**Kick-off: powered arm support, right arm**

Our laboratory will build this upper limb arm exoskeleton to order, five a year, for clinics and work-research groups. Their users lift loads all day or have weak muscles. It has five axes, serves the right arm and is worn on a rucksack harness.

**Help.** Power raising the arm forward and bending the elbow; the other movements follow freely. Hold 3 kg in the hand, 75 mm beyond the wrist, with the arm straight out; or, without load, a relaxed 4 kg arm centred 300 mm from the shoulder. Both powered joints reach 100 degrees/s.

**Movement.** Shoulder 10 degrees back to 100 forward and 0 to 70 sideways, both measured with the arm pointing straight ahead; rotation 50 in, 25 out. Elbow 10 to 105 degrees, forearm 40 each way. Follow 25 mm of shoulder rise and fall.

**Wearers.** Shoulder to elbow 275 to 325 mm, elbow to wrist 220 to 265 mm, half shoulder width 160 to 195 mm. Upper arm 280 to 360 mm round, wrist 150 to 180 mm. Refit with hand tools, without stripping the device.

**Limits.** At most 9 kg complete. With the arm hanging, nothing stands more than 230 mm outside the shoulder's centre.

**Control.** Measure the force on the upper arm, up to 60 N either way, the lifting force at the wrist, and muscle effort from the skin. Skin contacts need reinforced isolation with 8 mm creepage. Keep our single-board computer: 85 x 56 mm, holes on 58 x 49 mm.

**Power and safety.** 24 V battery, 215 W nominal, one hour at an average draw of 80 W. The free left hand must reach a stop. With power cut, the loaded arm may sink at 40 degrees/s at most.

**Place.** Indoors, up to 30 °C.

**Cost.** Aim for €6,000 a set in parts and outside work, with no tooling. Processes and suppliers are open.

# The design

## What the lift asks of the joints

I size for the longest setting I intend to offer: 335 mm upper arm, 278 mm forearm, 75 mm to the palm, together 0.688 m.

- Shoulder, load: 3 × 9.81 × 0.688 = 20.2 N m.
- Shoulder, frame: 1.5 kg at 0.17 m and 1.7 kg at 0.40 m (estimates) add 9.2 N m. With the wrist parts it comes to about 30 N m.
- Relaxed arm: 4 × 9.81 × 0.3 = 11.8 N m, or about 22 N m with the frame. The 3 kg load governs.
- Elbow: 3 × 9.81 × 0.353 = 10.4 N m, about 12 N m with the frame.

## Choices that set the layout

| Question | Chosen | Rejected | Why it loses |
|---|---|---|---|
| Arm rotation | Double parallelogram | One hinge 100 mm behind the shoulder | 50 degrees inward would shift the joint 2 × 100 × sin 25° = 85 mm |
| | | Curved rail, 150 mm radius | 75 degrees of travel plus a 120 mm carriage needs about 316 mm of costly rail round the shoulder |
| Power to the joints | Drives at the joints | Motors on the back with cables | 30 N m on a 60 mm pulley radius pulls 500 N through sleeves; their friction spoils force control |
| Motor shape | Flat, 27 mm long | Slim, 100 mm long | On the same gearhead at the elbow: 112 + 56 + 100 = 268 mm, over the 230 mm limit |
| Arm length | Rods sliding in tubes | Fixed frames for each wearer | Refitting would mean stripping the arm |

## Turning about a point inside the shoulder

Six printed links, the drive carrier among them, are joined by seven upright pins, so that the carrier turns about the shoulder's centre. The carrier's inner pivot stays on a 97 mm radius. The front bar meets the inner bar at both ends, 30 degrees out and 60 in.

The pins are 8 mm, in flanged plastic bushes. Forks have two 10 mm cheeks across a 40 mm gap, so the tipping moment becomes a pair of forces 50 mm apart in the cheeks.

Abduction runs on a 12 mm shaft behind the shoulder. At the drive's peak its two bearings, 50 mm apart, take 44 N m and about 100 N hanging 145 mm in front of them. That is 58 N m, or 1.2 to 1.3 kN on the front one depending on the arm's length, against 2.36 kN static.

## One drive, used twice

The motor gives 0.5 N m at 2,000 rpm. Through 100:1 at 70 % this is 35 N m at 120 degrees/s; the 8 A current limit allows 44 N m. A smaller elbow drive would do, but a second set of housings, hubs and spares does not pay at five a year.

At the shoulder the arm's centre line lies about 88 mm inside the output bearing. A crossed roller bearing, 30 x 55 x 10 mm, takes that tilt, so the gearhead carries only torque. The stop is aluminium on aluminium: a tongue in a notch, leaving 140 degrees at the shoulder and 125 at the elbow. An absolute encoder on each hub removes homing.

## A frame that grows with the wearer

Each cage has three 10 mm tubes with 6 mm rods inside, locked in holes 10 mm apart. The upper arm sets from 265 to 335 mm, the forearm from 208 to 278 mm. The forearm cage lies 50 mm further out, so it passes the upper cage as the elbow closes.

At 44 N m one upper side rod pulls on the elbow arc and the other, 99.6 mm away, pushes, each with 442 N. I estimate 420 MPa of bending in a side rod's thread at full length, still to be tested. Hence 42CrMo4 hardened to 900 MPa yield, and a metal arc. That covers one peak, but leaves daily use hardly any margin: at the elbow's 12 N m each lift swings the thread by ±57 MPa, and M6 threads endure about ±60. The rods need a plain or thicker shank at the arc.

## Hanging it from the back

The arm's beam rides on two 8 mm guide rods. The lower springs push 44 N each and the upper ones 17 N, so together they carry 2 × (44 − 17) = 54 N. Travel is 15 mm each way. The four springs add up to 4 N/mm, so 3 kg in the hand sinks the arm 7 mm.

The beam slides through its sliders in 12 mm steps, for half widths of 154 to 202 mm. Two bolts from the rear hold it.

## Feeling the arm, not the frame

The upper cuff hangs on a bar load cell. At the drive's peak the cuff sees 44 / 0.127 = 346 N, below the cell's 490 N. From an estimated 75 N, nubs 1.5 mm off the side tubes share the load, so the cell reads truly only below that. At the wrist, two milled leaves carry the bearing and leave the lifting force to an S-shaped cell.

## What each family is made of

| Pieces | Material | Process and what it asks |
|---|---|---|
| Linkage, carrier, brackets, sliders, cuffs | PLA | Printed; in the links and carrier the layers follow the main bending; bearing and bush seats reamed or bored |
| Base, elbow and forearm arcs, wrist ring | 6061-T6 | Milled from 10 mm plate |
| Bearing housings | 6061-T6 | Turned, holes in a jig |
| Output hubs, clamp rings | 7075-T6 | Turned; stops milled |
| Back plate | 7075-T6, 4 mm | Laser-cut |
| Shoulder beam | 6063-T6 box, 40 x 30 x 3 | Sawn, drilled, slotted |
| Tubes; length rods | 6061-T6; 42CrMo4 | Sawn and drilled; rods threaded and hardened |
| Wrist track | Acetal | Turned, mouth milled |
| Box, lid, stop pod | PETG | Printed |

Milling the links would cost far more machine time, and moulds are excluded. The cost aim therefore decides for printing. Creep and fatigue of the PLA at the pin holes must be calculated before release; links that fail need metal cheeks. Gearmotors, bearings, encoders, load cells, servo drivers, battery and harness are bought.

## Wires, stop and supply

Each motor has one 6.5 mm cable, with slack for every joint it passes. The load cells share a 4 mm lead with a plug that parts at 40 N if snagged. The computer, drivers and battery sit in a 196 x 196 mm box on the back plate. Skin signals cross an isolated board.

The stop button sits on the belt's left side and drops two relays in series. One ohm across the motor rail then brakes the arm.

## Assembly and service

1. Press in bushes and bearings; build each drive as a unit.
2. Stand the guide rods, thread on springs and beam, and close the upper blocks.
3. Fit the box and harness, then the linkage pin by pin.
4. Build the upper cage, join the elbow drive with its two brackets to it, build the forearm cage on that, then fit the wrist and lay the cables.
5. Store the encoder zeros and set lengths and width to the wearer.

A pivot pin comes out after one clip, and the box opens with four screws.

## Check against the memo

| Target | Verdict |
|---|---|
| 3 kg at full reach; relaxed 4 kg arm | Met by calculation: 30 and 22 N m against 35 N m rated; how long before heat cuts the current back is to be tested |
| 100 degrees/s | Met: 120 |
| Shoulder, straight ahead | Ranges met: 15 back to 115 forward under control, 0 to 80 sideways, but sideways doesn't follow freely |
| Rotation | Met: 60 in, 30 out |
| Elbow; forearm | Met: 5 to 120 under control; 45 each way |
| Shoulder rise and fall | Travel met: 30 mm, but 60 N off balance at each end isn't free following and calls for softer springs |
| Arm lengths, shoulder width | Met: ranges above |
| Girths | To be tested on wearers; cuffs drawn for 270 to 380 and 140 to 200 mm |
| Refit with hand tools | Met: three length screws a cage, two beam bolts and the lead's two grip screws; the rest stays together |
| 9 kg | Estimated under 9 kg; to be weighed |
| 230 mm outside the shoulder | Met: about 202 mm, at the elbow motor's cable |
| 60 N at the upper arm; wrist force; muscle signal | To be tested |
| Isolation, 8 mm | To be tested |
| Computer | Met: posts on 58 x 49 mm |
| 24 V, 215 W | Met: two 100 W drives and about 15 W of electronics; short peaks draw more |
| One hour at 80 W | Met nominally: 24 × 5 / 80 = 1.5 h |
| Left-hand stop | Met: on the belt, about 153 mm left of the middle |
| Sink at 40 degrees/s at most | Estimated 30; to be tested |
| 30 °C | To be tested; current is cut back above 45 °C at the drive housings to spare the PLA |
| €6,000 | Not costed; the parts list has to be priced; printed links, shared drives and stock bearings serve it |

Trade-offs, and what stays open:

- With the arm turned inward, the cuff meets the harness before the arm is fully raised or lowered, and the drive's 44 N m could press it into the wearer. The controller must therefore halt the shoulder drive either way and back it off the contact, never just letting go, when the upper load cell passes a force limit. That limit has to be found by test before release, below the nubs' 75 N, and may also interrupt a brisk lift. This function isn't in the model yet; until it is written and proven, the hazard remains.
- Loads held out sideways get no powered help. The frame's own 10 N m or so falls to the wearer there too, so this movement doesn't follow freely; the abduction joint needs a balancing spring.
- There is no brake, so the arm sinks when power is cut.
- At the widest setting the beam sees an estimated 134 MPa at peak torque, against 170 MPa yield. Fatigue at its slots is still to be worked out; a thicker wall would relieve them.
- The slider bushes exceed their 274 N rating by about 6 % at that peak. That rating is for running life; at rest this standard size bears 392 N, against 1.06 × 274 = 290 N.

design.py (build123d, millimetres) builds the pieces and their assembly, and ends with product, the parts list, where each made piece names the folder of its shop programs. Its other words: bodies: what moves as one, the first standing still; joins: how the copies of a body hold; joints: a tree, each at 0 in the pose drawn; stops: copies that meet at the end of a range; loops: pins that close a linkage; couples: gears, screws, belts and cables; springs: their two ends; cables: drawn only; order: each copy with the way it comes from, and how far; show: about six seconds of the product at work; stands: false if it is held, hung or bolted down; mounted: what a wall, door or bench holds; yearly: how many are made in a year; spec: the ratings, loads, sizes and flows of such a product; drives: what moves each axis; tools: tool points with their payload; unit: two parts of one bought reducer or screw. Part 1 of 4:

FILE: design.py
"""Five-axis exoskeleton for the right arm, worn on a rucksack harness.

The wearer faces +x and has his left at +y. Three shoulder axes meet in the shoulder's centre.
"""
import math

from build123d import *


# ---- Pose and ranges, anatomical angles
SHOULDER_HEIGHT = 660  # shoulder centre above the bottom of the hanging lead
ABDUCTION, ABDUCTION_RANGE = 24, (0, 80)
ROTATION, ROTATION_RANGE = 36, (-30, 60)  # inward is positive
FLEXION, FLEXION_RANGE = 16, (-20, 120)
ELBOW, ELBOW_RANGE = 60, (0, 125)
PRONATION_RANGE = (-45, 45)
SPRING_TRAVEL = 15  # each way from the loaded rest
UPPER_ARM = 265  # shoulder to elbow as set; the rods give 265 to 335 in steps of 10
FOREARM = 228  # elbow to wrist ring as set; the rods give 208 to 278
FOREARM_OUT = 50  # the forearm cage lies this far outside the upper cage, and passes it
ARM_Y = 18  # the upper cuff lies this far inside the upper cage's centre line
PALM = 75  # wrist ring to palm
PAYLOAD = 3

# ---- Screws and fits
CLEAR = {2: 2.4, 2.5: 2.9, 3: 3.4, 4: 4.5, 5: 5.5, 6: 6.6}  # clearance holes
CAP_HEAD = {2: (3.8, 2, 1.5), 4: (7, 4, 3), 5: (8.5, 5, 4)}  # ISO 4762: head, height, key
BUTTON_HEAD = {2.5: (4.7, 1.4, 1.5), 3: (5.7, 1.65, 2), 4: (7.6, 2.2, 2.5), 5: (9.5, 2.75, 3), 6: (10.5, 3.3, 4)}  # ISO 7380
NUT_FLATS = {5: 8, 6: 10, 8: 13, 12: 18}
NUT_H, THIN_NUT_H, WASHER_D, WASHER_T = 5.2, 3, 12, 1.6  # M6
LEAD_IN = 0.5
PUSH_FIT = 0.2  # printed piece on a metal one, on the diameter
RUN_FIT = 0.08  # off a pin that runs in a bush, before anodising
DOG_D, DOG_HOLE, DOG_MOUTH = 2.5, 2.6, 3.6  # ISO 4028 M4 dog point, the hole that it locks in, and its countersink
DOG_HEAD = (5.5, 2.4, 0.8)  # DIN 922 M4: head, height, slot

# ---- Flat motor with planetary gearhead; z runs outward from the gearhead's face
MOTOR_D, MOTOR_L, MOTOR_SHAFT = 90, 27, 10
MOTOR_BOSS_D = 41  # raised middle of the shell
MOTOR_FLANGE_T, MOTOR_BOARD_T, MOTOR_SHELL_T = 5, 1.6, 2
MOTOR_POLES, MOTOR_TEETH = 24, 18
TAB_W, TAB_REACH = 41, 75
TAB_SHOULDER, TAB_ELBOW = 230, 137  # where the board's tab points
SOCKET_AT, SOCKET_H, SOCKET_PITCH = 66, 13, 4.2
SOCKET_SIZE, SOCKET_LATCH, PLUG_H = (10.4, 19.4), 4, 8  # Mini-Fit, eight poles
MOTOR_SEAM = 13  # from the shell's face
GEAR_D, GEAR_L, GEAR_RATIO = 52, 56, 100
GEAR_PILOT_D, GEAR_PILOT_H, GEAR_BOLTS = 32, 3, 40  # four M5
GEAR_SHAFT_D, GEAR_SHAFT_L = 14, 30
KEY_W, KEY_L, KEY_SHAFT, KEY_HUB, KEY_AT = 5, 20, 3, 2.3, -19  # DIN 6885 A
SUN_D, PLANET_D, RING_GEAR_D = 10.6, 15.5, 43
MOTOR_FLANGE = GEAR_L + MOTOR_FLANGE_T
MOTOR_BOARD = MOTOR_FLANGE + MOTOR_BOARD_T
MOTOR_FACE = GEAR_L + MOTOR_L
MOTOR_BEARINGS = (GEAR_L + 1, MOTOR_FACE - 11)

# ---- Output stage, the same at shoulder and elbow
HOUSING_D, HOUSING_NECK_D, HOUSING_NECK_L = 70, 54, 8.5
HOUSING_FLOOR, HOUSING_ROOM_D = 5, 50
ROLLER_D, ROLLER_OD, ROLLER_W, ROLLER_AT = 30, 55, 10, 11.5  # crossed roller bearing
ROLLER_END = ROLLER_AT + ROLLER_W
ROLLER_NIP = 0.2  # both rings stand this far proud of their seats, and are clamped
HOUSING_L, HUB_NOSE = ROLLER_END - ROLLER_NIP, ROLLER_AT + ROLLER_NIP
HOUSING_BOLTS, HOUSING_SCREWS = 62.5, 6  # as many M3 into the printed seat, M3 for the bearing alone, and dowels
DOWEL_D, DOWEL_HOLE = 4, 4.1
SEAT_DOWEL_HOLE = 4.2  # in the printed seats of housings and hubs, which take a pilot and all its dowels at once
HOUSING_DOWELS_AT, HOUSING_DOWEL_L = (0, 60, 120, 180, 240, 303), 28  # uneven, so that ring, housing and seat fit one way only
CLAMP_T, CLAMP_BORE = 5, 51
HUB_COLLAR_D, HUB_FLANGE_AT, HUB_FACE = 36, 22, 34
HUB_D, HUB_SPIGOT_D, HUB_SPIGOT_L = 50, 22, 2
HUB_BOLTS, HUB_SCREWS, HUB_GRIP, HUB_WASHER_D, HUB_WASHER_T = 41, 6, 10, 9, 0.8  # M4 x 16; their tips stay 2.3 short of the stop tongue
HUB_DOWELS_AT, HUB_DOWEL_L, HUB_DOWEL_IN = (30, 150, 210, 335), 18, 6  # they carry the torque; uneven, so that the bracket fits one way only
HUB_PLATE_D, HUB_PLATE_T, HUB_PLATE_BOLTS, HUB_PLATE_PLAY, HUB_PLATE_TAP = 38, 3, 22, 0.4, 8  # it clamps the inner ring with four M3
# Hard stop, metal on metal: a tongue of the clamp ring runs in a notch of half the hub's flange
NOTCH_FROM, NOTCH_SPAN, NOTCH_FLOOR, NOTCH_CUTTER = 90, 180, 27, 6
TONGUE_R, TONGUE_RELIEF, TONGUE_CUTTER = 19.5, 0.4, 4
TONGUE_FROM = NOTCH_FROM + FLEXION_RANGE[1]
SHOULDER_TONGUE, ELBOW_TONGUE = (NOTCH_SPAN - high + low for low, high in (FLEXION_RANGE, ELBOW_RANGE))
ELBOW_HOUSING_TURN = NOTCH_FROM + 180 - TONGUE_FROM - ELBOW_RANGE[0]
# Absolute encoder: a magnet ring on the hub and its read head on the clamp ring
ENCODER_OD, ENCODER_W, ENCODER_GAP, ENCODER_AT = 55, 4, 0.5, 120
READER_SIZE, READER_EAR, READER_SCREWS = (6.6, 14.8, 5), 2, 10.8  # M2
SHOULDER_FACE, ELBOW_FACE = 104, 112  # gearhead faces, outside the upper arm's centre line

# ---- Cages; angles run from the outer side toward the front
ARC_OUT, ARC_IN, ARC_T, ARC_SPAN, ARC_CORNER = 74, 57, 10, 58, 2
TUBE_R, TUBE_D, TUBE_WALL = 65, 10, 1.8
TUBES_AT, BOLTS_AT = (-50, 0, 50), (-25, 25)
ROD_D, ROD_L, ROD_HOLE, ROD_THREAD_L = 6, 130, 6.4, 26
ROD_STEP, ROD_FIRST, ROD_STEPS, ROD_DOG = 10, 29, 9, 2  # holes for the length screw, from the threaded end; they are the scale of the setting too
TUBE_DOG, TUBE_SCREW_HOLE = 1, 4.2
CABLE_D, CLIP_WALL, CLIP_MOUTH = 6.5, 2.2, 5.6  # clips for the motor cables
ARC_CLIP, ARC_CLIP_NECK = (-60, -26), -57
ELBOW_ARC_END = 35  # the elbow arc's horns end this far outside the centre line, clear of the bent forearm
UPPER_TUBE_L, FORE_TUBE_L = 160, 152
BRACKET_FOOT, BRACKET_W, BRACKET_TOP, BRACKET_OUT = 40, 86, 36, 73
BRACKET_STEP = 14  # above it a driven bracket is flat, for the read head
TRAP_AT, TRAP_H = 32, 5  # slots in the brackets, each for a washer and a thin nut
SOCKET_D, SOCKET_L, SOCKET_BLEND = 16, 25, 4
SKIRT_T, SKIRT_L, CRADLE_BOSS_L, CRADLE_BOSS_CORNER, CRADLE_RIB = 2, 24, 28, 4, (3, 10)  # the cradle's skirt, its middle boss, and a rib each side of that
COLLAR_SINK = 5  # bolt heads in the collar
CRADLE_AT = 98  # elbow to forearm cradle
BOSS_W, BOSS_WALL = 26, 4
COLLAR_GUSSET, CUFF_GUSSET = 10, 13  # the cheeks of the load cell's two seats run out this far into the collar's arc and along the cuff's back
SPARE_HOLE_D = 3
BAR_CELL, BAR_CELL_L, BAR_CELL_Y, BAR_CELL_TOP = 12.7, 80, -52, 61
BAR_CELL_HOLES, BAR_CELL_GRIP = (5, 20), 25  # M4, from each end
CUFF_W, CUFF_BOSS_W = 28, 30
CUFF_IN, CUFF_T, CUFF_ROOT, CUFF_SPAN = 53, 5, 13, 55  # a saddle, thickest at the load cell: arms of 270 to 305 round lie in its root
CUFF_FLANK, CUFF_SLOT, CUFF_PAD_FLANK = 30, 21, 18  # straight flanks flare from the root; an arm of 380 touches them 16 along
CUFF_STOP_GAP, CUFF_STOP_SPAN = 1.5, 7  # overloaded, the cuff leans on a side tube and spares the load cell
ELECTRODE_D, ELECTRODE_STUD, ELECTRODE_AT, ELECTRODE_PITCH = 10, 4, CUFF_SPAN, 18  # a pair along the biceps, the reference behind, where thin and thick arms both touch
PAD_T, STRAP_W, STRAP_T, STRAP_SLOT = 4, 20, 1.5, 4
TIES_AT = (-7, 8)
LEAD_D, GRIP_AT, GRIP_SIZE, GRIP_SCREWS, GRIP_SQUEEZE, GRIP_TAP = 4, -13, (20, 6), 12, 0.7, 10  # a saddle and two M3 clamp the load cells' lead inside the forearm arc
LEAD_PLUG_D, LEAD_PLUG_L, LEAD_PLUG_AT = 12, 60, (148, -72)  # breakaway plug: a snagged lead parts there at 40 N, before the grip slips or the wearer trips
LEAD_BUSH_BORE, LEAD_BUSH_D, LEAD_BUSH_LIP = 4, 6.8, (9, 1)  # rubber, where the upper cell's lead passes that arc

# ---- Wrist; z runs from the ring toward the elbow. The bearing is open on the inner side, where the wrist is laid in
WRIST_Y = 32  # inside the forearm cage's centre line: the forearm slants 9 degrees outward into its cage, its carrying angle
WRIST_RING_R, WRIST_MOUTH = 52, 58
LEAF_X, LEAF_T, LEAF_FROM, LEAF_TO, LEAF_HEAD = 63, 3, -24, 31, 12  # two leaves carry the bearing and leave only the lifting force to the load cell
WINDOW_GAP, WINDOW_CORNER = 8, 3.5
TRACK_D, TRACK_BORE, TRACK_FLANGE_T, TRACK_L, TRACK_FIT = 86, 80.5, 1.5, 10.5, 0.1
TRACK_BOLTS_R, TRACK_SCREWS_AT, WRIST_PIN_L = 48, (-115, 115), 16  # two M3, and the stop pin between them
ROTOR_D, ROTOR_BORE, ROTOR_FLANGE_D, ROTOR_FLANGE_T, ROTOR_L, ROTOR_SPAN = 80, 74, 89, 5, 19, 133
WRIST_PLAY = 0.25
ROTOR_SEAT = TRACK_FLANGE_T + WRIST_PLAY
WRIST_CUFF_T, WRIST_CUFF_TOP, WRIST_STRAP_AT = 5, 33, 19  # the rotor's upper half is the cuff
WRIST_CUFF_SPAN, WRIST_STRAP_SLOT, WRIST_GIRTH = 92, 78, 165  # a half shell: the strap draws wrists of 140 to 200 round down into it
WRIST_VENT_AT, I_SLOT = -36, (6, 7, 2.5)
WRIST_PAD_AT, WRIST_PAD_W, WRIST_PAD_T, WRIST_PAD_SPAN = -8, 40, 8, 72
RETAINER_AT, RETAINER_D, RETAINER_RING, RETAINER_L, GUARD_SPAN = TRACK_L + WRIST_PLAY, 88, 10, 35, 90
RETAINER_SCREWS_AT, RETAINER_SCREW_Z, RETAINER_SINK = (-110, 0, 110), -15, 1
S_CELL_L, S_CELL_W, S_CELL_T, S_CELL_AT, S_CELL_Z = 30, 25, 12, Vector(10, -35), 21  # M6 at both ends
LUG_T, LUG_W, LUG_H, LUG_KEY = 11.5, 22, 34, 1.5  # the two posts of the load cell
LUG_CORNER, LUG_SCREWS = 4, 14  # two M4 pass through each; bevelled, it slides inside the forearm arc
JUNCTION_R, JUNCTION_SIZE, JUNCTION_HOLES = 64.5, (36, 16), (28, 0)
JUNCTION_PLUGS = {"upper cell": (-4.9, -3.8), "wrist cell": (4.9, -3.8), "lead": (0, 3.8)}

# ---- Double parallelogram: it turns the arm about the shoulder's centre
BAR_W, BAR_H, FORK_T, FORK_DEEP = 20, 60, 10, 20
FORK_GAP = BAR_H - 2 * FORK_T
BUSH_D, BUSH_OD, BUSH_L, BUSH_FLANGE_D, BUSH_FLANGE_T = 8, 10, 10, 15, 1
BARREL_H = FORK_GAP - 2 * BUSH_FLANGE_T - 0.4
CRANK, CRANK_AT = 97, 243  # base to inner bar; its direction with the arm straight ahead
TIP, TIP_AT = 49, 270  # inner bar to outer bar
COUPLER, COUPLER_AT = 108, 16  # inner and outer bar
SPREAD = 46  # front bar to rear bar
BAR_CLEAR, FORK_ROOT, BAR_KINK = 0.8, 16, 80
BASE_RELIEF, BASE_FILLET = 2, 2.5  # between the base link and the block's front eye
CARRIER_RING_D, CARRIER_RING_T = 74, 12
CARRIER_ROOT_T, CARRIER_SLOPE_FROM, CARRIER_BLEND = 34, 10, 8  # behind the motor the ring deepens toward its bar and blends into it
BAR_CLIP = (58, -15.5)  # on the inner bar
BAR_BEVEL_W, BAR_BEVEL_H, BAR_BEVEL_L = 4, 16, 48  # on its lower edge, where the upper cage passes with the arm turned in and swung back
PIN_HEAD_D, PIN_HEAD_H, PIN_L = 11, 2, BAR_H + 2.5
PIN_GROOVE_D, PIN_GROOVE_W, PIN_GROOVE_AT = 6, 0.75, BAR_H + 0.2  # DIN 6799 6

# ---- Abduction joint
BLOCK_FRONT, BLOCK_L, BLOCK_CHEEK, BLOCK_R, BLOCK_LOW, BLOCK_END = -116, 58, 12, 15, 42, 75
BLOCK_REAR = BLOCK_FRONT - BLOCK_L
BLOCK_FRONT_EYE, BLOCK_REAR_EYE = 19, 23  # the front bearing presses down into the block, the rear one pulls up
BLOCK_BOLTS_Y, BLOCK_SINK = (38, 62), 7
SHAFT_D, SHAFT_L, SHAFT_THREAD_L, SHAFT_HEAD_D, SHAFT_HEAD_H, SHAFT_KEY, SHAFT_KEY_DEEP = 12, 79, 20, 15, 6, 6, 4
BALL_OD, BALL_W, BALL_SHOULDER_D, BALL_PRESS = 28, 8, 24, 0.04  # 6001, 2.36 kN static against 1.3 kN at peak torque
SPACER_D, SPACER_BORE, SPACER_L = 15, 12.1, 4.5
SLEEVE_D, SLEEVE_PRESS = 14, 0.05  # steel through the base link, so that the nut clamps no plastic

# ---- Back unit; x runs to the wearer's right, y up, z rearward from the plate
MIDDLE, PLATE_AT = 178, -123  # the wearer's middle plane; the plate's rear face
PLATE_W, PLATE_T, PLATE_TOP, PLATE_BOTTOM = 128, 4, 116, -364
PLATE_WINDOWS = ((0, 45, 102, 96), (0, -65, 88, 104), (0, -160, 64, 40), (0, -246, 96, 104), (0, -330, 96, 32))  # x, y, width, height
HARNESS_SCREWS = [(side * x, y) for x, y in ((16, 105), (16, -128), (45, -355)) for side in (-1, 1)]
GUIDE_X, GUIDE_Z, GUIDE_Y, GUIDE_D, GUIDE_FIT = 45, 23, -14, 8, 0.01  # h6 shafts
BALL_BUSH_D, BALL_BUSH_L, BALL_BUSH_GROOVES, BALL_BUSH_SHOULDER_D = 15, 24, 16.4, 12  # LM8UU
SEAT_D, SEAT_BORE, SEAT_T = 20, 10.5, 2  # M10 washers seat the springs and keep the bushes in
BEAM_W, BEAM_H, BEAM_WALL, BEAM_FROM, BEAM_TO = 30, 40, 3, -81, 156
WIDTH_STEP, WIDTH_STEPS = 12, 2  # the beam is bolted into the sliders by a row of holes: half shoulder widths of 154 to 202
SLIDER_H, SLIDER_T, SLIDER_WALL, SLIDER_BOLT = 134, 22, 4, 15
SLIDER_RIB_W, SLIDER_RIB_H = 14, 2.5  # it holds an M5 insert on the plate's side: the bolt comes out to the rear, with one key
SPRING_D, SPRING_WIRE, SPRING_COILS, SPRING_FITTED = 19.5, 1.6, 10, 44  # 1 N/mm
SPRING_FREE_LOWER, SPRING_FREE_UPPER = 88, 61  # together they carry the arm's 54 N
ROD_BLOCK_W, ROD_BLOCK_T, ROD_BLOCK_H, ROD_BLOCK_SCREWS = 30, 12, 33, 9
ROD_SEAT_DEEP, ROD_SHOULDER_D = 10, 5
SLIDER_SEAT = SLIDER_H / 2 + SEAT_T
SPRING_SEAT = SLIDER_SEAT + SPRING_FITTED
ROD_BLOCK_Y = SPRING_SEAT + ROD_BLOCK_T / 2
GUIDE_L = 2 * (SPRING_SEAT + ROD_SEAT_DEEP)
BUFFER_D, BUFFER_BORE, BUFFER_L = 15, 9, SPRING_FITTED - SPRING_TRAVEL

# ---- Electronics box
BOX_X, BOX_Y, BOX_W, BOX_H, BOX_DEEP, BOX_WALL, BOX_CORNER = -18, -246, 196, 196, 50, 2, 6
LID_T, VENT_W, VENT_L, VENT_PITCH, VENTS = 2.4, 3, 12, 10, 15
LID_HOLE = 3.9  # M3, with room for the unequal shrinkage of lid and box
BOX_SCREWS = [(x - BOX_X, y) for x in (-42, 42) for y in (-60, 60)]
LID_SCREWS = [(x * (BOX_W / 2 - 6), y * (BOX_H / 2 - 6)) for x in (-1, 1) for y in (-1, 1)]
POST_D, POST_H, BOARD_T = 8, 8, 1.6
COMPUTER_AT, COMPUTER_HOLES, COMPUTER_T, STANDOFF_H = (-18, 62), (58, 49), 1.4, 12  # Raspberry Pi and HAT pattern
SENSOR_SIZE = (65, 56)
POWER_AT, POWER_SIZE, POWER_HOLES = (-28, 6), (132, 50), (124, 42)
EMG_AT, EMG_SIZE, EMG_HOLES = (68, -59), (44, 54), (36, 46)
DRIVERS_AT, DRIVER_SIZE, DRIVER_HOLES = ((66, 58), (66, -1)), (46, 56, 16), (38, 48)
BATTERY_AT, BATTERY_SIZE, BATTERY_RAIL = (-4, -59), (88, 74, 40), 6.5
WALL_HOLES_Z, GLANDS_Y, STOP_GLAND_Y, SWITCH_Y, CHARGE_Y = 37, (66, 38, 10, -45), -35, 50, -70
SWITCH_HOLE, GLAND_HOLE = (19.2, 12.9), 12.4  # rocker switch, 19 x 13 cut-out; M12
POWER_PLUGS = {"battery": (-18, 19), "drive 1": (60.5, 10), "drive 2": (60.5, -4), "logic": (-38, 20), "switch": (-51, 20), "stop": (-50, -20), "charge": (-36, -19), "status": (24, 19.5)}
SENSOR_PLUGS = {"cells": (27, -8), "emg": (16, -23), "drive 1": (27, 10), "drive 2": (-1, -23), "logic": (-18, -23), "encoder 1": (5, 17), "encoder 2": (-21.5, -11), "status": (-28.5, -11)}
EMG_PLUGS = {"electrodes": (-4, 21), "signal": (-4, -21)}

# ---- Stop pod on the belt's left side, under the free hand; x runs rearward, y up, z out from the belt
POD_AT, POD_FACING, POD_SIZE, POD_PAD = (45, 142, -234), 72, (78, 52, 32), 12
POD_SCREWS, POD_GRIP, POD_BOSS_D = ((-32, -8), (32, 8)), 14, 13  # M5
STOP_BUTTON_X, RESET_BUTTON_X, POD_GLAND_Y = -11, 15, -13
RESET_D, RESET_TRAVEL, RESET_DEEP = 12, 1.5, 23

# ---- Rucksack harness, about the wearer's middle plane: x, y, z, width, thickness, outward direction
PANEL_T, PANEL_W, PANEL_TOP_W, PANEL_TOP, PANEL_BOTTOM, PANEL_BOSS = 6, 200, 230, 192, -372, 4.5
CUSHION_T, CUSHIONS = 18, ((-58, 0, 56, 190), (58, 0, 56, 190), (0, -240, 170, 80))  # y, z, width, height
TEE_NUT_L = 9  # M5
BINDING_W, SEAM_DEEP, STRAP_SEAM_ROWS, STRAP_LOOP_ROW, STRAP_LOOP_W = 8, 0.8, (4, 5), 3, 14
PANEL_BACK = PLATE_AT + PLATE_T + PANEL_BOSS
BELT_FRONT, BELT_Z, BELT_W = 122, -232, 50
SHOULDER_STRAP = [(-111.5, -52, 92, 56, 12, (0, 0, 1)), (-75, -64, 106, 56, 12, (-2, -1, 9)), (-25, -80, 106, 56, 12, (1, -2, 9)), (28, -88, 78, 54, 12, (7, -2, 7)),
                  (60, -90, 18, 52, 12, (9, -3, 2)), (60, -97, -50, 50, 12, (8, -5, -1)), (30, -98, -120, 44, 10, (5, -8, -2)), (-5, -98, -158, 26, 4, (1, -9, -1)),
                  (-55, -96, -178, 22, 3, (-2, -9, 0)), (-112.5, -82, -186, 22, 3, (-3, -9, 0))]
HIP_BELT = [(-108.5, -70, -240, 80, 12, (-8, -5, 0)), (-76, -112, -240, 78, 12, (-6, -7, 0)), (-20, -136, -238, 70, 12, (-1, -9, 0)), (40, -134, -235, 60, 10, (3, -9, 0)),
            (90, -106, BELT_Z, 54, 6, (7, -7, 0)), (115, -70, BELT_Z, BELT_W - 2, 3, (9, -3, 0)), (BELT_FRONT, -40.5, BELT_Z, BELT_W - 2, 3, (1, 0, 0))]
BELT_TAILS = [[(108, -82, -238, 40, 2, (9, -3, 1)), (124, -86, -270, 48, 2, (9, -3, 1)), (126, -104, -340, 48, 2, (9, -2, 0)), (126, -126, -410, 48, 2, (9, -2, 0))],
              [(108, 82, -238, 40, 2, (9, 3, 1)), (134, 86, -262, 48, 2, (9, 3, 3)), (140, 88, -300, 48, 2, (9, 2, 0)), (132, 84, -345, 48, 2, (9, 2, 0))],
              [(-40, -129, -255, 20, 2, (-2, -9, 0)), (-42, -141, -290, 20, 2, (-2, -9, 0)), (-42, -143, -350, 20, 2, (-2, -9, 0)), (-42, -143, -405, 20, 2, (-2, -9, 0))]]
BUCKLE_W, BUCKLE_H, BUCKLE_L, BUCKLE_SOCKET, BUCKLE_SLOT, BUCKLE_BAR, BUCKLE_WALL, BUCKLE_MOUTH = 57, 10, 78, 51, 4.6, 5, 1.8, 9

UP = (Align.CENTER, Align.CENTER, Align.MIN)
DOWN = (Align.CENTER, Align.CENTER, Align.MAX)


# ======== Helpers
def polar(r, angle):
    return Vector(r * math.cos(math.radians(angle)), r * math.sin(math.radians(angle)))


def on_arc(r, angle, z=0):
    """A point of a cage."""
    return polar(r, angle - 90) + Vector(0, 0, z)


def radial(r, angle, z):
    """A place on a cage or cuff whose z points outward."""
    return Rot(0, 0, angle) * Pos(0, -r, z) * Rot(90, 0, 0)


def circle_of(d, count, start=0):
    return [polar(d / 2, start + k * 360 / count) for k in range(count)]


def corners(size, at=(0, 0)):
    return [(at[0] + x * size[0] / 2, at[1] + y * size[1] / 2) for y in (-1, 1) for x in (-1, 1)]


def bore(d, depth):
    """Sinks a hole along -z of the current places."""
    Cylinder(d / 2, depth, align=DOWN, mode=Mode.SUBTRACT)


def outline(points, plane=Plane.XZ):
    """A closed outline; on the default plane it is the half section (r, z) of a turned piece."""
    with BuildSketch(plane) as shape:
        with BuildLine():
            Polyline(*points, close=True)
        make_face()
    return shape.sketch


def sector(inner, outer, start, end, z=0, corner=0):
    with BuildSketch(Plane.XY.offset(z)) as shape:
        with BuildLine():
            CenterArc((0, 0), outer, start - 90, end - start)
            Line(on_arc(outer, end), on_arc(inner, end))
            CenterArc((0, 0), inner, end - 90, start - end)
            Line(on_arc(inner, start), on_arc(outer, start))
        make_face()
        if corner:
            fillet(shape.vertices(), corner)
    return shape.sketch


def bar(start, length, angle, width=BAR_W):
    """A round-ended bar in plan, from one pivot to the next."""
    with BuildSketch() as shape:
        with Locations(Vector(start) + polar(length / 2, angle)):
            SlotCenterToCenter(length, width, rotation=angle)
    return shape.sketch


def arc_slot(r, start, end, width, plane):
    with BuildSketch(plane) as shape:
        SlotArc(Edge.make_circle(r, start_angle=start, end_angle=end), width)
    return shape.sketch


def cable_clip(at, toward):
    """An open eye for a motor cable in plan; its neck points toward what carries it."""
    with BuildSketch() as shape:
        with Locations(Pos(*at) * Rot(0, 0, toward)):
            Circle(CABLE_D / 2 + CLIP_WALL)
            Rectangle(11, 7, align=(Align.MIN, Align.CENTER))
            Circle((CABLE_D + PUSH_FIT) / 2, mode=Mode.SUBTRACT)
            Rectangle(CABLE_D, CLIP_MOUTH, align=(Align.MAX, Align.CENTER), mode=Mode.SUBTRACT)
    return shape.sketch


def prism(sketch, amount, way=(0, 0, 1), **how):
    """Extrudes a sketch into the current piece."""
    extrude(sketch, amount=amount, dir=way, **how)


GEAR_HOLES = circle_of(GEAR_BOLTS, 4, 45)
HOUSING_HOLES = circle_of(HOUSING_BOLTS, HOUSING_SCREWS, 120 / HOUSING_SCREWS)
CLAMP_HOLES = circle_of(HOUSING_BOLTS, HOUSING_SCREWS, 240 / HOUSING_SCREWS)
HOUSING_DOWELS = [polar(HOUSING_BOLTS / 2, angle) for angle in HOUSING_DOWELS_AT]
READER_HOLES = [polar(HOUSING_BOLTS / 2, ENCODER_AT) + polar(READER_SCREWS / 2, ENCODER_AT + side) for side in (-90, 90)]
HUB_HOLES = circle_of(HUB_BOLTS, HUB_SCREWS)
HUB_DOWELS = [polar(HUB_BOLTS / 2, angle) for angle in HUB_DOWELS_AT]
HUB_PLATE_HOLES = circle_of(HUB_PLATE_BOLTS, 4, 45)
OUTWARD = Rot(90, 0, 0)  # turns a drive's z to the outside of the arm
PIVOT_B = -polar(COUPLER, COUPLER_AT)
PIVOT_A = PIVOT_B - Vector(SPREAD, 0)
PIVOT_F = polar(CRANK, CRANK_AT)
PIVOT_G = PIVOT_F + polar(TIP, TIP_AT)
FRONT_BAR_TIP = Vector(CRANK, 0) + polar(TIP, TIP_AT - CRANK_AT)
INNER_BAR_TAIL = polar(SPREAD, 180 - COUPLER_AT)


# ======== Standard parts
def shank(d, length):
    lead = min(0.12 * d, 0.6)
    return [(0, -length), (d / 2 - lead, -length), (d / 2, lead - length), (d / 2, 0)]


def key_socket(z, flats, deep):
    with BuildSketch(Plane.XY.offset(z)) as hexagon:
        RegularPolygon(flats / 2, 6, major_radius=False)
    prism(hexagon.sketch, -deep, mode=Mode.SUBTRACT)


def make_cap_screw(d, length):
    head, high, key = CAP_HEAD[d]
    with BuildPart() as screw:
        revolve(outline(shank(d, length) + [(head / 2, 0), (head / 2, 0.9 * high), (head / 2 - 0.1 * high, high), (0, high)]), Axis.Z)
        key_socket(high, key, 0.55 * high)
    return screw.part


def make_button_screw(d, length):
    across, high, key = BUTTON_HEAD[d]
    with BuildPart() as screw:
        with BuildSketch(Plane.XZ):
            with BuildLine():
                Polyline(*shank(d, length), (across / 2, 0), (across / 2, 0.15 * high))
                ThreePointArc((across / 2, 0.15 * high), (0.38 * across, 0.67 * high), (0.24 * across, high))
                Polyline((0.24 * across, high), (0, high), (0, -length))
            make_face()
        revolve(axis=Axis.Z)
        key_socket(high, 0.95 * key, 0.6 * high)
    return screw.part


def make_set_screw(d, length):
    with BuildPart() as screw:
        revolve(outline(shank(d, length) + [(0, 0)]), Axis.Z)
        key_socket(0, d / 2, 0.39 * length)
    return screw.part


def make_dog_screw(length, dog):
    with BuildPart() as screw:  # M4
        revolve(outline([(0, -length), (DOG_D / 2, -length), (DOG_D / 2, dog - length), *shank(4, length - dog)[1:], (0, 0)]), Axis.Z)
        key_socket(0, 2, 1.5)
    return screw.part


def make_headed_dog_screw(length, dog):
    across, high, slot = DOG_HEAD
    with BuildPart() as screw:  # M4
        revolve(outline([(0, -length), (DOG_D / 2, -length), (DOG_D / 2, dog - length), *shank(4, length - dog)[1:], (across / 2, 0), (across / 2, high), (0, high)]), Axis.Z)
        fillet(screw.edges().sort_by(Axis.Z)[-1], high / 2)
        with Locations((0, 0, high)):
            Box(across, slot, high / 2, align=DOWN, mode=Mode.SUBTRACT)
    return screw.part


def make_ball_bush():
    with BuildPart() as bush:
        Cylinder(BALL_BUSH_D / 2, BALL_BUSH_L, align=UP)
        chamfer(bush.edges().filter_by(GeomType.CIRCLE), 0.3)
        with BuildSketch(Plane.XZ):
            with Locations((BALL_BUSH_D / 2, BALL_BUSH_L / 2)), GridLocations(0, BALL_BUSH_GROOVES, 1, 2):
                Rectangle(0.7, 1.1)
            with Locations((0, 0), (0, BALL_BUSH_L)):  # the seals lie a little inside
                Rectangle(6.1, 0.9, align=(Align.MIN, Align.CENTER))
        revolve(axis=Axis.Z, mode=Mode.SUBTRACT)
        Hole(GUIDE_D / 2 + 0.02)
    return bush.part


def make_nut(d, high, collar=0):
    flats = NUT_FLATS[d]
    edge, corner = 0.062 * flats, 0.58 * flats
    with BuildPart() as nut:
        with BuildSketch():
            RegularPolygon(flats / 2, 6, major_radius=False)
        extrude(amount=high)
        revolve(outline([(0, 0), (flats / 2 - 0.02, 0), (corner, edge), (corner, high - edge), (flats / 2 - 0.02, high), (0, high)]), Axis.Z, mode=Mode.INTERSECT)
        if collar:
            with Locations((0, 0, high)):
                Cone(0.47 * flats, 0.4 * flats, collar, align=UP)
        Hole(d / 2)
    return nut.part


def make_sleeve(inside, outside, length, align=UP):
    with BuildPart() as sleeve:
        Cylinder(outside / 2, length, align=align)
        Hole(inside / 2)
    return sleeve.part


def make_insert(d, length):
    return make_sleeve(d, d + 1, length, DOWN)


def make_rod(d, length, lead=0.4, align=UP):
    with BuildPart() as rod:
        Cylinder(d / 2, length, align=align)
        chamfer(rod.edges().filter_by(GeomType.CIRCLE), lead)
    return rod.part


def make_e_clip():
    with BuildPart() as clip:
        with BuildSketch():
            Circle(6)
            Circle(PIN_GROOVE_D / 2, mode=Mode.SUBTRACT)
            Polygon((0, 0), (2, -2.25), (6.2, -3), (6.2, 3), (2, 2.25), align=None, mode=Mode.SUBTRACT)
        extrude(amount=0.7)
    return clip.part


def make_gland_nut():
    with BuildPart() as nut:
        with BuildSketch():
            RegularPolygon(7.5, 6, major_radius=False)
            Circle(6, mode=Mode.SUBTRACT)
        extrude(amount=2.8)
    return nut.part


def make_key():
    with BuildPart() as key:
        with BuildSketch():
            SlotOverall(KEY_L, KEY_W)
        extrude(amount=KEY_W)
    return key.part


def make_bush():
    low = BUSH_FLANGE_T - BUSH_L
    with BuildPart() as bush:
        revolve(outline([(BUSH_D / 2, low), (BUSH_OD / 2 - 0.45, low), (BUSH_OD / 2, low + 0.8), (BUSH_OD / 2, 0), (BUSH_FLANGE_D / 2, 0),
                         (BUSH_FLANGE_D / 2, BUSH_FLANGE_T), (BUSH_D / 2 + 0.3, BUSH_FLANGE_T), (BUSH_D / 2, BUSH_FLANGE_T - 0.3)]), Axis.Z)
    return bush.part


ROLLER_PITCH, ROLLER_HALF = 42.1 / 2, 2.7


def make_roller_outer():
    r, mid = ROLLER_PITCH + 0.25, ROLLER_W / 2
    with BuildPart() as ring:
        revolve(outline([(r, 0), (ROLLER_OD / 2, 0), (ROLLER_OD / 2, ROLLER_W), (r, ROLLER_W), (r, mid + ROLLER_HALF), (r + ROLLER_HALF, mid), (r, mid - ROLLER_HALF)]), Axis.Z)
        chamfer(ring.edges().filter_by(GeomType.CIRCLE).group_by(SortBy.RADIUS)[-1], LEAD_IN)
    return ring.part


def make_roller_inner():
    r, mid = ROLLER_PITCH - 0.25, ROLLER_W / 2
    with BuildPart() as ring:
        revolve(outline([(ROLLER_D / 2, 0), (r, 0), (r, mid - ROLLER_HALF), (ROLLER_PITCH, mid - ROLLER_HALF), (ROLLER_PITCH + ROLLER_HALF, mid),
                         (ROLLER_PITCH, mid + ROLLER_HALF), (r, mid + ROLLER_HALF), (r, ROLLER_W), (ROLLER_D / 2, ROLLER_W)]), Axis.Z)
        chamfer(ring.edges().filter_by(GeomType.CIRCLE).group_by(SortBy.RADIUS)[0], LEAD_IN)
    return ring.part


# ======== Flat motor and gearhead, bought as one unit
def make_motor_stator():
    tube = MOTOR_BEARINGS[1] + 5
    with BuildPart() as stator:
        revolve(outline([(8.5, GEAR_L), (MOTOR_D / 2 - 1, GEAR_L), (MOTOR_D / 2 - 1, MOTOR_FLANGE), (13, MOTOR_FLANGE), (13, tube), (9.5, tube), (9.5, MOTOR_BEARINGS[1]),
                         (8.5, MOTOR_BEARINGS[1]), (8.5, MOTOR_BEARINGS[0] + 5), (9.5, MOTOR_BEARINGS[0] + 5), (9.5, MOTOR_BEARINGS[0]), (8.5, MOTOR_BEARINGS[0])]), Axis.Z)
    return stator.part


def make_motor_winding():
    with BuildPart() as winding:  # laminated core with a coil on each tooth
        with Locations((0, 0, MOTOR_FACE - 12)):
            Cylinder(23, 8)
            with PolarLocations(30, MOTOR_TEETH):
                Box(17, 4, 8)
                Box(11, 7.6, 13)
        Hole(13)
    return winding.part


def make_motor_board():
    with BuildPart() as board:
        with BuildSketch(Plane.XY.offset(MOTOR_FLANGE)):
            with Locations((TAB_REACH / 2, 0)):
                RectangleRounded(TAB_REACH, TAB_W, 5)
            Circle(MOTOR_D / 2 - 1.5)
            Circle(13, mode=Mode.SUBTRACT)
            with Locations((TAB_REACH - 4.5, -16), (TAB_REACH - 4.5, 16)):
                Circle(1.6, mode=Mode.SUBTRACT)
        extrude(amount=MOTOR_BOARD_T)
        with Locations((MOTOR_D / 2 + 1.2, 0, MOTOR_BOARD)), GridLocations(0, 4.5, 1, 7):
            Box(2, 3, 1, align=UP)  # resistors and capacitors of the Hall sensors
    return board.part


def make_motor_socket():
    with BuildPart() as socket:
        with Locations((SOCKET_AT, 0, MOTOR_BOARD)):
            Box(*SOCKET_SIZE, SOCKET_H, align=UP)
            with Locations((SOCKET_SIZE[0] / 2, 0, SOCKET_H - SOCKET_LATCH)):
                Box(2.6, 3.4, 3)  # latch
            with Locations((0, 0, SOCKET_H)), GridLocations(SOCKET_PITCH, SOCKET_PITCH, 2, 4):
                Box(3, 3, 10, align=DOWN, mode=Mode.SUBTRACT)
    return socket.part


def make_motor_header():
    with BuildPart() as header:  # shrouded sensor header with its two latches
        with Locations((53, 0, MOTOR_BOARD)):
            Box(10, 32, 9, align=UP)
            with Locations((0, 0, 9)):
                Box(6.4, 17, 6.5, align=DOWN, mode=Mode.SUBTRACT)
                with GridLocations(0, 26, 1, 2):
                    Box(7, 6, 4, align=UP)
            with GridLocations(2.54, 2.54, 2, 5):
                Box(0.7, 0.7, 8, align=UP)
    return header.part


def make_motor_plug():
    side, catch = SOCKET_SIZE[0] / 2, -SOCKET_LATCH - 1.6
    with BuildPart() as plug:  # on the socket's mouth: three phases and five Hall wires
        Box(*SOCKET_SIZE, PLUG_H, align=UP)
        with GridLocations(SOCKET_PITCH, SOCKET_PITCH, 2, 4):
            Box(2.9, 2.9, 9, align=DOWN)
            with Locations((0, 0, PLUG_H)):
                Box(3, 3, PLUG_H - 3, align=DOWN, mode=Mode.SUBTRACT)
        prism(outline([(side, PLUG_H - 2), (side + 1.5, PLUG_H - 2), (side + 1.5, catch), (side + 0.7, catch), (side + 1.5, catch - 2), (side + 2.5, catch - 2), (side + 2.5, PLUG_H), (side, PLUG_H)]),
              1.7, (0, 1, 0), both=True)  # latch
    return plug.part


def make_motor_rotor():
    r, top, low, seam = MOTOR_D / 2, MOTOR_FACE - 1, MOTOR_BOARD + 1.5, MOTOR_FACE - MOTOR_SEAM
    with BuildPart() as rotor:
        revolve(outline([(0, GEAR_L - 5), (MOTOR_SHAFT / 2, GEAR_L - 5), (MOTOR_SHAFT / 2, MOTOR_BEARINGS[1] + 5), (6.3, MOTOR_BEARINGS[1] + 5), (6.3, top - MOTOR_SHELL_T),
                         (r - MOTOR_SHELL_T, top - MOTOR_SHELL_T), (r - MOTOR_SHELL_T, low), (r, low), (r, seam - 0.5), (r - 0.5, seam), (r, seam + 0.5), (r, top - 0.8), (r - 0.8, top), (MOTOR_BOSS_D / 2 + 0.5, top),
                         (MOTOR_BOSS_D / 2 - 0.5, MOTOR_FACE), (MOTOR_SHAFT / 2 + 0.4, MOTOR_FACE), (MOTOR_SHAFT / 2, MOTOR_FACE - 0.6), (MOTOR_SHAFT / 2 - 0.6, MOTOR_FACE), (0, MOTOR_FACE)]), Axis.Z)
    return rotor.part


def make_motor_magnets():
    outer = MOTOR_D / 2 - MOTOR_SHELL_T
    with BuildPart() as magnets:
        with Locations((0, 0, MOTOR_FACE - 12)):
            Cylinder(outer, 11)
            Hole(outer - 3.5)
            with PolarLocations(outer - 3.5, MOTOR_POLES):
                Box(5.5, 1.5, 11, mode=Mode.SUBTRACT)
    return magnets.part


def make_gearhead_case():
    r = GEAR_D / 2
    with BuildPart() as case:
        revolve(outline([(10, -GEAR_PILOT_H), (GEAR_PILOT_D / 2 - LEAD_IN, -GEAR_PILOT_H), (GEAR_PILOT_D / 2, LEAD_IN - GEAR_PILOT_H), (GEAR_PILOT_D / 2, 0), (r - LEAD_IN, 0), (r, LEAD_IN),
                         (r, 11.6), (r - 0.4, 12), (r, 12.4), (r, GEAR_L - 4.4), (r - 0.4, GEAR_L - 4), (r, GEAR_L - 3.6), (r, GEAR_L), (6, GEAR_L), (6, GEAR_L - 4),
                         (RING_GEAR_D / 2, GEAR_L - 4), (RING_GEAR_D / 2, 12), (10, 12)]), Axis.Z)
        with Locations(*GEAR_HOLES):
            Cylinder(2.5, 10, align=UP, mode=Mode.SUBTRACT)
    return case.part


def make_gearhead_output():
    r = GEAR_SHAFT_D / 2
    with BuildPart() as output:  # shaft, carriers and planets of the three stages, teeth
        revolve(outline([(0, -GEAR_SHAFT_L), (r - LEAD_IN, -GEAR_SHAFT_L), (r, LEAD_IN - GEAR_SHAFT_L), (r, -4), (11, -4), (11, -GEAR_PILOT_H - 0.1),
                         (9.97, -GEAR_PILOT_H - 0.1), (9.97, 12.1), (0, 12.1)]), Axis.Z)
        for stage in range(3):
            with Locations((0, 0, 12.1 + 13 * stage)):
                Cylinder(RING_GEAR_D / 2 - 1.5, 4, align=UP)
                with Locations((0, 0, 4)):
                    with PolarLocations((SUN_D + PLANET_D) / 2 + 0.2, 3):
                        Cylinder(PLANET_D / 2, 9, align=UP)
                    if stage < 2:
                        Cylinder(SUN_D / 2, 9, align=UP)
        with BuildSketch(Plane.YZ.offset(r)):
            with Locations((0, KEY_AT)):
                SlotOverall(KEY_L, KEY_W, rotation=90)
        extrude(amount=-KEY_SHAFT, mode=Mode.SUBTRACT)
    return output.part


def make_sun_pinion():
    with BuildPart() as pinion:
        with Locations((0, 0, GEAR_L - 5)):
            Cylinder(SUN_D / 2, 8, align=DOWN)
    return pinion.part


# ======== Output stage
HOUSING_NECK_R = (HOUSING_NECK_D - PUSH_FIT) / 2
HOUSING_OUTSIDE = [(HOUSING_NECK_R - LEAD_IN, 0), (HOUSING_NECK_R, -LEAD_IN), (HOUSING_NECK_R, -HOUSING_NECK_L), (HOUSING_D / 2 - LEAD_IN, -HOUSING_NECK_L),
                   (HOUSING_D / 2, -HOUSING_NECK_L - LEAD_IN), (HOUSING_D / 2, LEAD_IN - HOUSING_L), (HOUSING_D / 2 - LEAD_IN, -HOUSING_L)]
HOUSING_INSIDE = [(ROLLER_OD / 2 + LEAD_IN, -HOUSING_L), (ROLLER_OD / 2, LEAD_IN - HOUSING_L), (ROLLER_OD / 2, -ROLLER_AT), (HOUSING_ROOM_D / 2, -ROLLER_AT),
                  (HOUSING_ROOM_D / 2, -HOUSING_FLOOR), (GEAR_PILOT_D / 2, -HOUSING_FLOOR), (GEAR_PILOT_D / 2, 0)]


def make_bearing_housing():
    with BuildPart() as housing:
        revolve(outline(HOUSING_OUTSIDE + HOUSING_INSIDE), Axis.Z)
        with Locations(*GEAR_HOLES):
            bore(CLEAR[5], HOUSING_FLOOR)
        for holes, d in ((HOUSING_HOLES, CLEAR[3]), (CLAMP_HOLES, 3), (HOUSING_DOWELS, DOWEL_D)):
            with Locations(*holes):
                Hole(d / 2)
    return housing.part


def tongue_roots(span):
    """Centres of the two reliefs beside a stop tongue."""
    return [polar(CLAMP_BORE / 2, angle) + polar(TONGUE_CUTTER / 2, angle + side) for angle, side in ((TONGUE_FROM, -90), (TONGUE_FROM + span, 90))]


def clamp_ring(span):
    with BuildPart() as ring:  # it clamps the output bearing's outer ring and carries the stop tongue
        with BuildSketch():
            Circle(HOUSING_D / 2)
            Circle(CLAMP_BORE / 2, mode=Mode.SUBTRACT)
            add(sector(TONGUE_R, CLAMP_BORE / 2 + 1, TONGUE_FROM + 90, TONGUE_FROM + span + 90))
            for holes, d in ((tongue_roots(span), TONGUE_CUTTER), (HOUSING_HOLES + CLAMP_HOLES, CLEAR[3]), (HOUSING_DOWELS, DOWEL_HOLE), (READER_HOLES, 2)):
                with Locations(*holes):
                    Circle(d / 2, mode=Mode.SUBTRACT)
        extrude(amount=-CLAMP_T)
        bore(CLAMP_BORE, TONGUE_RELIEF)
    return ring.part


def make_clamp_ring():
    return clamp_ring(SHOULDER_TONGUE)


def make_elbow_clamp_ring():
    return clamp_ring(ELBOW_TONGUE)


HUB_END = HUB_FACE + HUB_SPIGOT_L
HUB_SPIGOT_R = (HUB_SPIGOT_D - PUSH_FIT) / 2
HUB_NOSE_SIDE = [(ROLLER_D / 2 - LEAD_IN, -HUB_NOSE), (ROLLER_D / 2, -HUB_NOSE - LEAD_IN), (ROLLER_D / 2, -ROLLER_END), (HUB_COLLAR_D / 2, -ROLLER_END),
                 (HUB_COLLAR_D / 2, -HUB_FLANGE_AT), (HUB_D / 2 - LEAD_IN, -HUB_FLANGE_AT), (HUB_D / 2, -HUB_FLANGE_AT - LEAD_IN)]
HUB_FACE_SIDE = [(HUB_D / 2, LEAD_IN - HUB_FACE), (HUB_D / 2 - LEAD_IN, -HUB_FACE), (HUB_SPIGOT_R, -HUB_FACE), (HUB_SPIGOT_R, LEAD_IN - HUB_END), (HUB_SPIGOT_R - LEAD_IN, -HUB_END)]
HUB_BORE = [(GEAR_SHAFT_D / 2, -HUB_END), (GEAR_SHAFT_D / 2, -HUB_NOSE - LEAD_IN), (GEAR_SHAFT_D / 2 + LEAD_IN, -HUB_NOSE)]


NOTCH_ROOTS = [polar(TONGUE_R, angle) + polar(NOTCH_CUTTER / 2, angle + side) for angle, side in ((NOTCH_FROM, 90), (NOTCH_FROM + NOTCH_SPAN, -90))]


def make_output_hub():
    with BuildPart() as hub:
        revolve(outline(HUB_NOSE_SIDE + HUB_FACE_SIDE + HUB_BORE), Axis.Z)
        with BuildSketch(Plane.XY.offset(-NOTCH_FLOOR)):  # the notch's two ends are the stops
            add(sector(HUB_COLLAR_D / 2, HUB_D / 2 + 1, NOTCH_FROM + 90, NOTCH_FROM + NOTCH_SPAN + 90))
            with Locations(*NOTCH_ROOTS):
                Circle(NOTCH_CUTTER / 2)
        extrude(amount=NOTCH_FLOOR - ROLLER_END, mode=Mode.SUBTRACT)
        Box(GEAR_SHAFT_D / 2 + KEY_HUB, KEY_W, HUB_END, align=(Align.MIN, Align.CENTER, Align.MAX), mode=Mode.SUBTRACT)
        with Locations(*HUB_HOLES):
            Hole(2)  # M4
        with Locations(*HUB_DOWELS):
            Hole(DOWEL_D / 2)
        with Locations((0, 0, -HUB_NOSE)), Locations(*HUB_PLATE_HOLES):
            bore(3, HUB_PLATE_TAP + 2)  # M3
    return hub.part


def make_hub_plate():
    with BuildPart() as plate:
        with BuildSketch():
            Circle(HUB_PLATE_D / 2)
            Circle((GEAR_SHAFT_D + HUB_PLATE_PLAY) / 2, mode=Mode.SUBTRACT)
            Rectangle(GEAR_SHAFT_D / 2 + KEY_HUB, KEY_W + HUB_PLATE_PLAY, align=(Align.MIN, Align.CENTER), mode=Mode.SUBTRACT)
            with Locations(*HUB_PLATE_HOLES):
                Circle(CLEAR[3] / 2, mode=Mode.SUBTRACT)
        extrude(amount=HUB_PLATE_T)
    return plate.part


READER_R = ENCODER_OD / 2 + ENCODER_GAP


def make_encoder_head():
    deep, long, high = READER_SIZE
    with BuildPart() as head:
        with Locations(Rot(0, 0, ENCODER_AT) * Pos(READER_R + deep / 2, 0, 0)):
            Box(deep, long, READER_EAR, align=DOWN)
            Box(deep, READER_SCREWS - 4.4, high, align=DOWN)
        with Locations(*READER_HOLES):
            Hole(CLEAR[2] / 2)
    return head.part


SEAT_DOWEL_DEEP = 20  # right through the seat


def housing_seat(face, turn=0):
    """The bore for a bearing housing's neck and the holes for its inserts and dowels; face: the gearhead's, along -y."""
    with Locations(Pos(0, -face, 0) * OUTWARD * Rot(0, 0, turn)):
        Hole(HOUSING_NECK_D / 2, depth=GEAR_L)
        with Locations((0, 0, -HOUSING_NECK_L)):
            Cone(HOUSING_NECK_D / 2 + LEAD_IN, HOUSING_NECK_D / 2, LEAD_IN, align=UP, mode=Mode.SUBTRACT)
            with Locations(*HOUSING_HOLES):
                Cylinder(2, 8, align=UP, mode=Mode.SUBTRACT)
            with Locations(*HOUSING_DOWELS):
                Cylinder(SEAT_DOWEL_HOLE / 2, SEAT_DOWEL_DEEP, align=UP, mode=Mode.SUBTRACT)

# ======== Yellow brackets: the axis is y, the foot stands on an arc below it
def bracket_shape():
    with BuildSketch(Plane.XZ) as shape:
        with BuildLine():
            reach = math.hypot(BRACKET_W / 2, BRACKET_FOOT)
            touch = math.degrees(math.acos(BRACKET_TOP / reach) - math.atan2(BRACKET_FOOT, BRACKET_W / 2))
            Polyline(polar(BRACKET_TOP, 180 - touch), (-BRACKET_W / 2, -BRACKET_FOOT), (BRACKET_W / 2, -BRACKET_FOOT), polar(BRACKET_TOP, touch))
            CenterArc((0, 0), BRACKET_TOP, touch, 180 - 2 * touch)
        make_face()
    return shape.sketch


def nut_traps(angles):
    flats = NUT_FLATS[6] + 0.3
    for angle in angles:
        with Locations(on_arc(TUBE_R, angle, -BRACKET_FOOT)):
            Cylinder(CLEAR[6] / 2, 20, align=UP, mode=Mode.SUBTRACT)
        with BuildSketch(Plane.XY.offset(-TRAP_AT)) as trap:
            with Locations(Pos(on_arc(TUBE_R, angle)) * Rot(0, 0, angle - 90)):
                RegularPolygon(flats / 2, 6, major_radius=False)
                Polygon((0, -flats / 2), (5, -flats / 2), (10, -7), (10, 7), (5, flats / 2), (0, flats / 2), align=None)
        prism(trap.sketch, TRAP_H, mode=Mode.SUBTRACT)
        with BuildSketch(Plane.XY.offset(-TRAP_AT)) as seat:
            with Locations(Pos(on_arc(TUBE_R + 5, angle)) * Rot(0, 0, angle - 90)):
                SlotCenterToCenter(10, WASHER_D + 0.4)
        prism(seat.sketch, WASHER_T + 0.3, mode=Mode.SUBTRACT)


def driven_bracket(face):
    """A bracket on an output hub; face: the gearhead's."""
    seat, boss = face - HUB_FACE, ENCODER_OD / 2 + 1
    with BuildPart() as bracket:
        prism(sector(ARC_IN, BRACKET_OUT, -60, 60, -BRACKET_FOOT), BRACKET_FOOT + BRACKET_TOP)
        with BuildSketch(Plane.XZ.offset(ARC_IN)):
            Circle(boss - 0.5)
        extrude(amount=seat - ARC_IN)
        prism(bracket_shape(), face, (0, -1, 0), mode=Mode.INTERSECT)
        with BuildSketch(Plane.XZ.offset(seat)):  # room for the encoder
            Circle(boss)
            with Locations((0, -BRACKET_STEP)):
                Rectangle(BRACKET_W, 2 * BRACKET_TOP, align=(Align.CENTER, Align.MIN))
        extrude(amount=HUB_FACE, mode=Mode.SUBTRACT)
        with Locations(Pos(0, -seat, 0) * OUTWARD):
            bore(HUB_SPIGOT_D, HUB_SPIGOT_L + 0.5)
            Cone(HUB_SPIGOT_D / 2, HUB_SPIGOT_D / 2 + LEAD_IN, LEAD_IN, align=DOWN, mode=Mode.SUBTRACT)
            with Locations(*HUB_DOWELS):
                bore(SEAT_DOWEL_HOLE, 30)
            with Locations(*HUB_HOLES):
                bore(CLEAR[4], HUB_GRIP)
                with Locations((0, 0, -HUB_GRIP)):
                    bore(HUB_WASHER_D + 0.6, 30)
        nut_traps((0, *BOLTS_AT))
    return bracket.part


def make_shoulder_bracket():
    return driven_bracket(SHOULDER_FACE)


def make_elbow_bracket():
    return driven_bracket(ELBOW_FACE)


def make_forearm_bracket():
    face = ELBOW_FACE - FOREARM_OUT
    seat = face - HOUSING_NECK_L
    with BuildPart() as bracket:
        prism(sector(ARC_IN, BRACKET_OUT, -60, 60, -BRACKET_FOOT), BRACKET_FOOT / 2)  # foot
        with BuildSketch(Plane.XY.offset(-BRACKET_FOOT)):
            Circle(BRACKET_OUT)
            with Locations((0, -seat)):
                Rectangle(2 * BRACKET_W, BRACKET_OUT, align=(Align.CENTER, Align.MAX), mode=Mode.INTERSECT)
        extrude(amount=BRACKET_FOOT + BRACKET_TOP)
        prism(bracket_shape(), BRACKET_OUT, (0, -1, 0), mode=Mode.INTERSECT)
        with Locations(Pos(0, -seat, 0) * OUTWARD):
            bore(HOUSING_D + 1, seat)
        housing_seat(face, ELBOW_HOUSING_TURN)
        nut_traps(BOLTS_AT)
    return bracket.part


# ======== Cages; each arc hangs below its own z = 0
def arc_blank():
    prism(sector(ARC_IN, ARC_OUT, -ARC_SPAN, ARC_SPAN, -ARC_T, ARC_CORNER), ARC_T)


def through(angles, d):
    with Locations(*[on_arc(TUBE_R, angle) for angle in angles]):
        Hole(d / 2)


def side_holes(angles, d, deep=ARC_OUT - TUBE_R):
    with Locations(*[radial(ARC_OUT, angle, -ARC_T / 2) for angle in angles]):
        bore(d, deep)


def mouths(angles, d, z=0, up=True):
    """Lead-in chamfers."""
    with Locations(*[Pos(on_arc(TUBE_R, angle, z)) * Rot(0 if up else 180, 0, 0) for angle in angles]):
        Cone(d / 2, d / 2 + LEAD_IN, LEAD_IN, align=DOWN, mode=Mode.SUBTRACT)


def make_base_arc():
    with BuildPart() as arc:
        arc_blank()
        through(TUBES_AT, TUBE_D)
        through(BOLTS_AT, CLEAR[6])
        mouths(TUBES_AT, TUBE_D, -ARC_T, up=False)
        side_holes(TUBES_AT + BOLTS_AT, 4)  # M4
    return arc.part


def make_clamp_arc():
    with BuildPart() as arc:
        arc_blank()
        chamfer(arc.edges().group_by(Axis.Z)[0] + arc.edges().group_by(Axis.Z)[-1], LEAD_IN)
        prism(cable_clip(ARC_CLIP, ARC_CLIP_NECK), -ARC_T)
        through(TUBES_AT, TUBE_D + PUSH_FIT)
        through(BOLTS_AT, CLEAR[6])
        mouths(TUBES_AT, TUBE_D + PUSH_FIT)
        side_holes(TUBES_AT, 5)  # M4 inserts
        side_holes(BOLTS_AT, SPARE_HOLE_D)
    return arc.part


GRIP = radial(ARC_IN, GRIP_AT, -ARC_T / 2) * Rot(0, 180, 0)  # on the forearm arc; z points inward
GRIP_HOLES = [GRIP * Pos(side * GRIP_SCREWS / 2, 0, 0) for side in (-1, 1)]


def make_forearm_arc():
    with BuildPart() as arc:  # metal: it holds the tubes' ends square, and so takes a third of the bending off the rods
        arc_blank()
        through(TUBES_AT, TUBE_D)
        through(BOLTS_AT, CLEAR[6])
        mouths(TUBES_AT, TUBE_D)
        side_holes(TUBES_AT, 4)  # M4
        side_holes(BOLTS_AT, SPARE_HOLE_D)
        with Locations(*[hole * Pos(0, 0, 1) for hole in GRIP_HOLES]):
            bore(3, GRIP_TAP + 1)  # M3
    return arc.part


def make_lead_plug():
    r, end = LEAD_PLUG_D / 2, LEAD_PLUG_L / 2
    with BuildPart() as plug:  # plug and socket, mated
        revolve(outline([(0, 0), (r - LEAD_IN, 0), (r, LEAD_IN), (r, end / 2), (LEAD_D / 2 + 1, end), (0, end)]), Axis.Z)
        mirror(about=Plane.XY)
    return plug.part


def make_lead_bush():
    lip, thick = LEAD_BUSH_LIP
    with BuildPart() as bush:
        Cylinder(LEAD_BUSH_D / 2, ARC_T, align=DOWN)
        Cylinder(lip / 2, thick, align=UP)
        Hole(LEAD_BUSH_BORE / 2)
    return bush.part


def make_cord_grip():
    wide, thick = GRIP_SIZE
    with BuildPart() as grip:  # about the cage's centre line
        with BuildSketch():
            with Locations((0, thick - ARC_IN)):
                Rectangle(wide, thick, align=(Align.CENTER, Align.MAX))
            Circle(ARC_IN, mode=Mode.INTERSECT)
            with Locations((0, -ARC_IN)):
                SlotOverall(2 * (LEAD_D - GRIP_SQUEEZE), LEAD_D, rotation=90, mode=Mode.SUBTRACT)
        extrude(amount=-ARC_T)
        with Locations(*[Pos(side * GRIP_SCREWS / 2, thick - ARC_IN, -ARC_T / 2) * Rot(-90, 0, 0) for side in (-1, 1)]):
            bore(CLEAR[3], thick)
    return grip.part


def make_elbow_arc():
    with BuildPart() as arc:  # metal: the side rods pull on it with 440 N at the elbow's peak torque
        with BuildSketch() as shape:
            add(sector(ARC_IN, ARC_OUT, -ARC_SPAN, ARC_SPAN))
            with Locations((0, -ELBOW_ARC_END)):
                Rectangle(2 * ARC_OUT, ARC_OUT, align=(Align.CENTER, Align.MIN), mode=Mode.SUBTRACT)
            fillet(shape.vertices(), ARC_CORNER)
        extrude(amount=-ARC_T)
        through(TUBES_AT[::2], ROD_HOLE)
        through(TUBES_AT[1:2], ROD_D)  # M6
        through(BOLTS_AT, CLEAR[6])
    return arc.part


def socket_blends():
    """Each socket runs out into the arc in a round."""
    r = SOCKET_D / 2 + SOCKET_BLEND
    with BuildPart() as blends:
        with Locations(*[on_arc(TUBE_R, angle, -ARC_T) for angle in TUBES_AT]):
            Cylinder(r, SOCKET_BLEND, align=DOWN)
            with Locations((0, 0, -SOCKET_BLEND)):
                Torus(r, SOCKET_BLEND, mode=Mode.SUBTRACT)
        prism(sector(ARC_IN, ARC_OUT, -ARC_SPAN, ARC_SPAN, -ARC_T, ARC_CORNER), -SOCKET_BLEND, mode=Mode.INTERSECT)
    return blends.part


def socket_arc(piece):
    """What the two blue arcs share: three sockets."""
    arc_blank()
    chamfer(piece.edges().group_by(Axis.Z)[-1], LEAD_IN)
    add(socket_blends())
    with Locations(*[on_arc(TUBE_R, angle, -ARC_T) for angle in TUBES_AT]):
        Cylinder(SOCKET_D / 2, SOCKET_L - ARC_T, align=DOWN)


def socket_holes():
    through(TUBES_AT, TUBE_D + PUSH_FIT)
    mouths(TUBES_AT, TUBE_D + PUSH_FIT)
    side_holes(TUBES_AT, 5)  # M4 inserts
    side_holes(BOLTS_AT, SPARE_HOLE_D)


def cell_pocket(z, high, y):
    """A bar cell lies snug between two cheeks, screwed to the rear one."""
    with Locations((-BAR_CELL / 2, y - BAR_CELL / 2 - 0.3, z)):
        Box(BAR_CELL + PUSH_FIT, BAR_CELL + 0.6, high, align=Align.MIN, mode=Mode.SUBTRACT)


def cell_screw_holes(heights, y, wide):
    with Locations(*[Pos(-wide / 2, y, z) * Rot(0, -90, 0) for z in heights]):
        bore(CLEAR[4], BOSS_W / 2)
        Cylinder(4.2, 22, align=UP, mode=Mode.SUBTRACT)  # head and driver
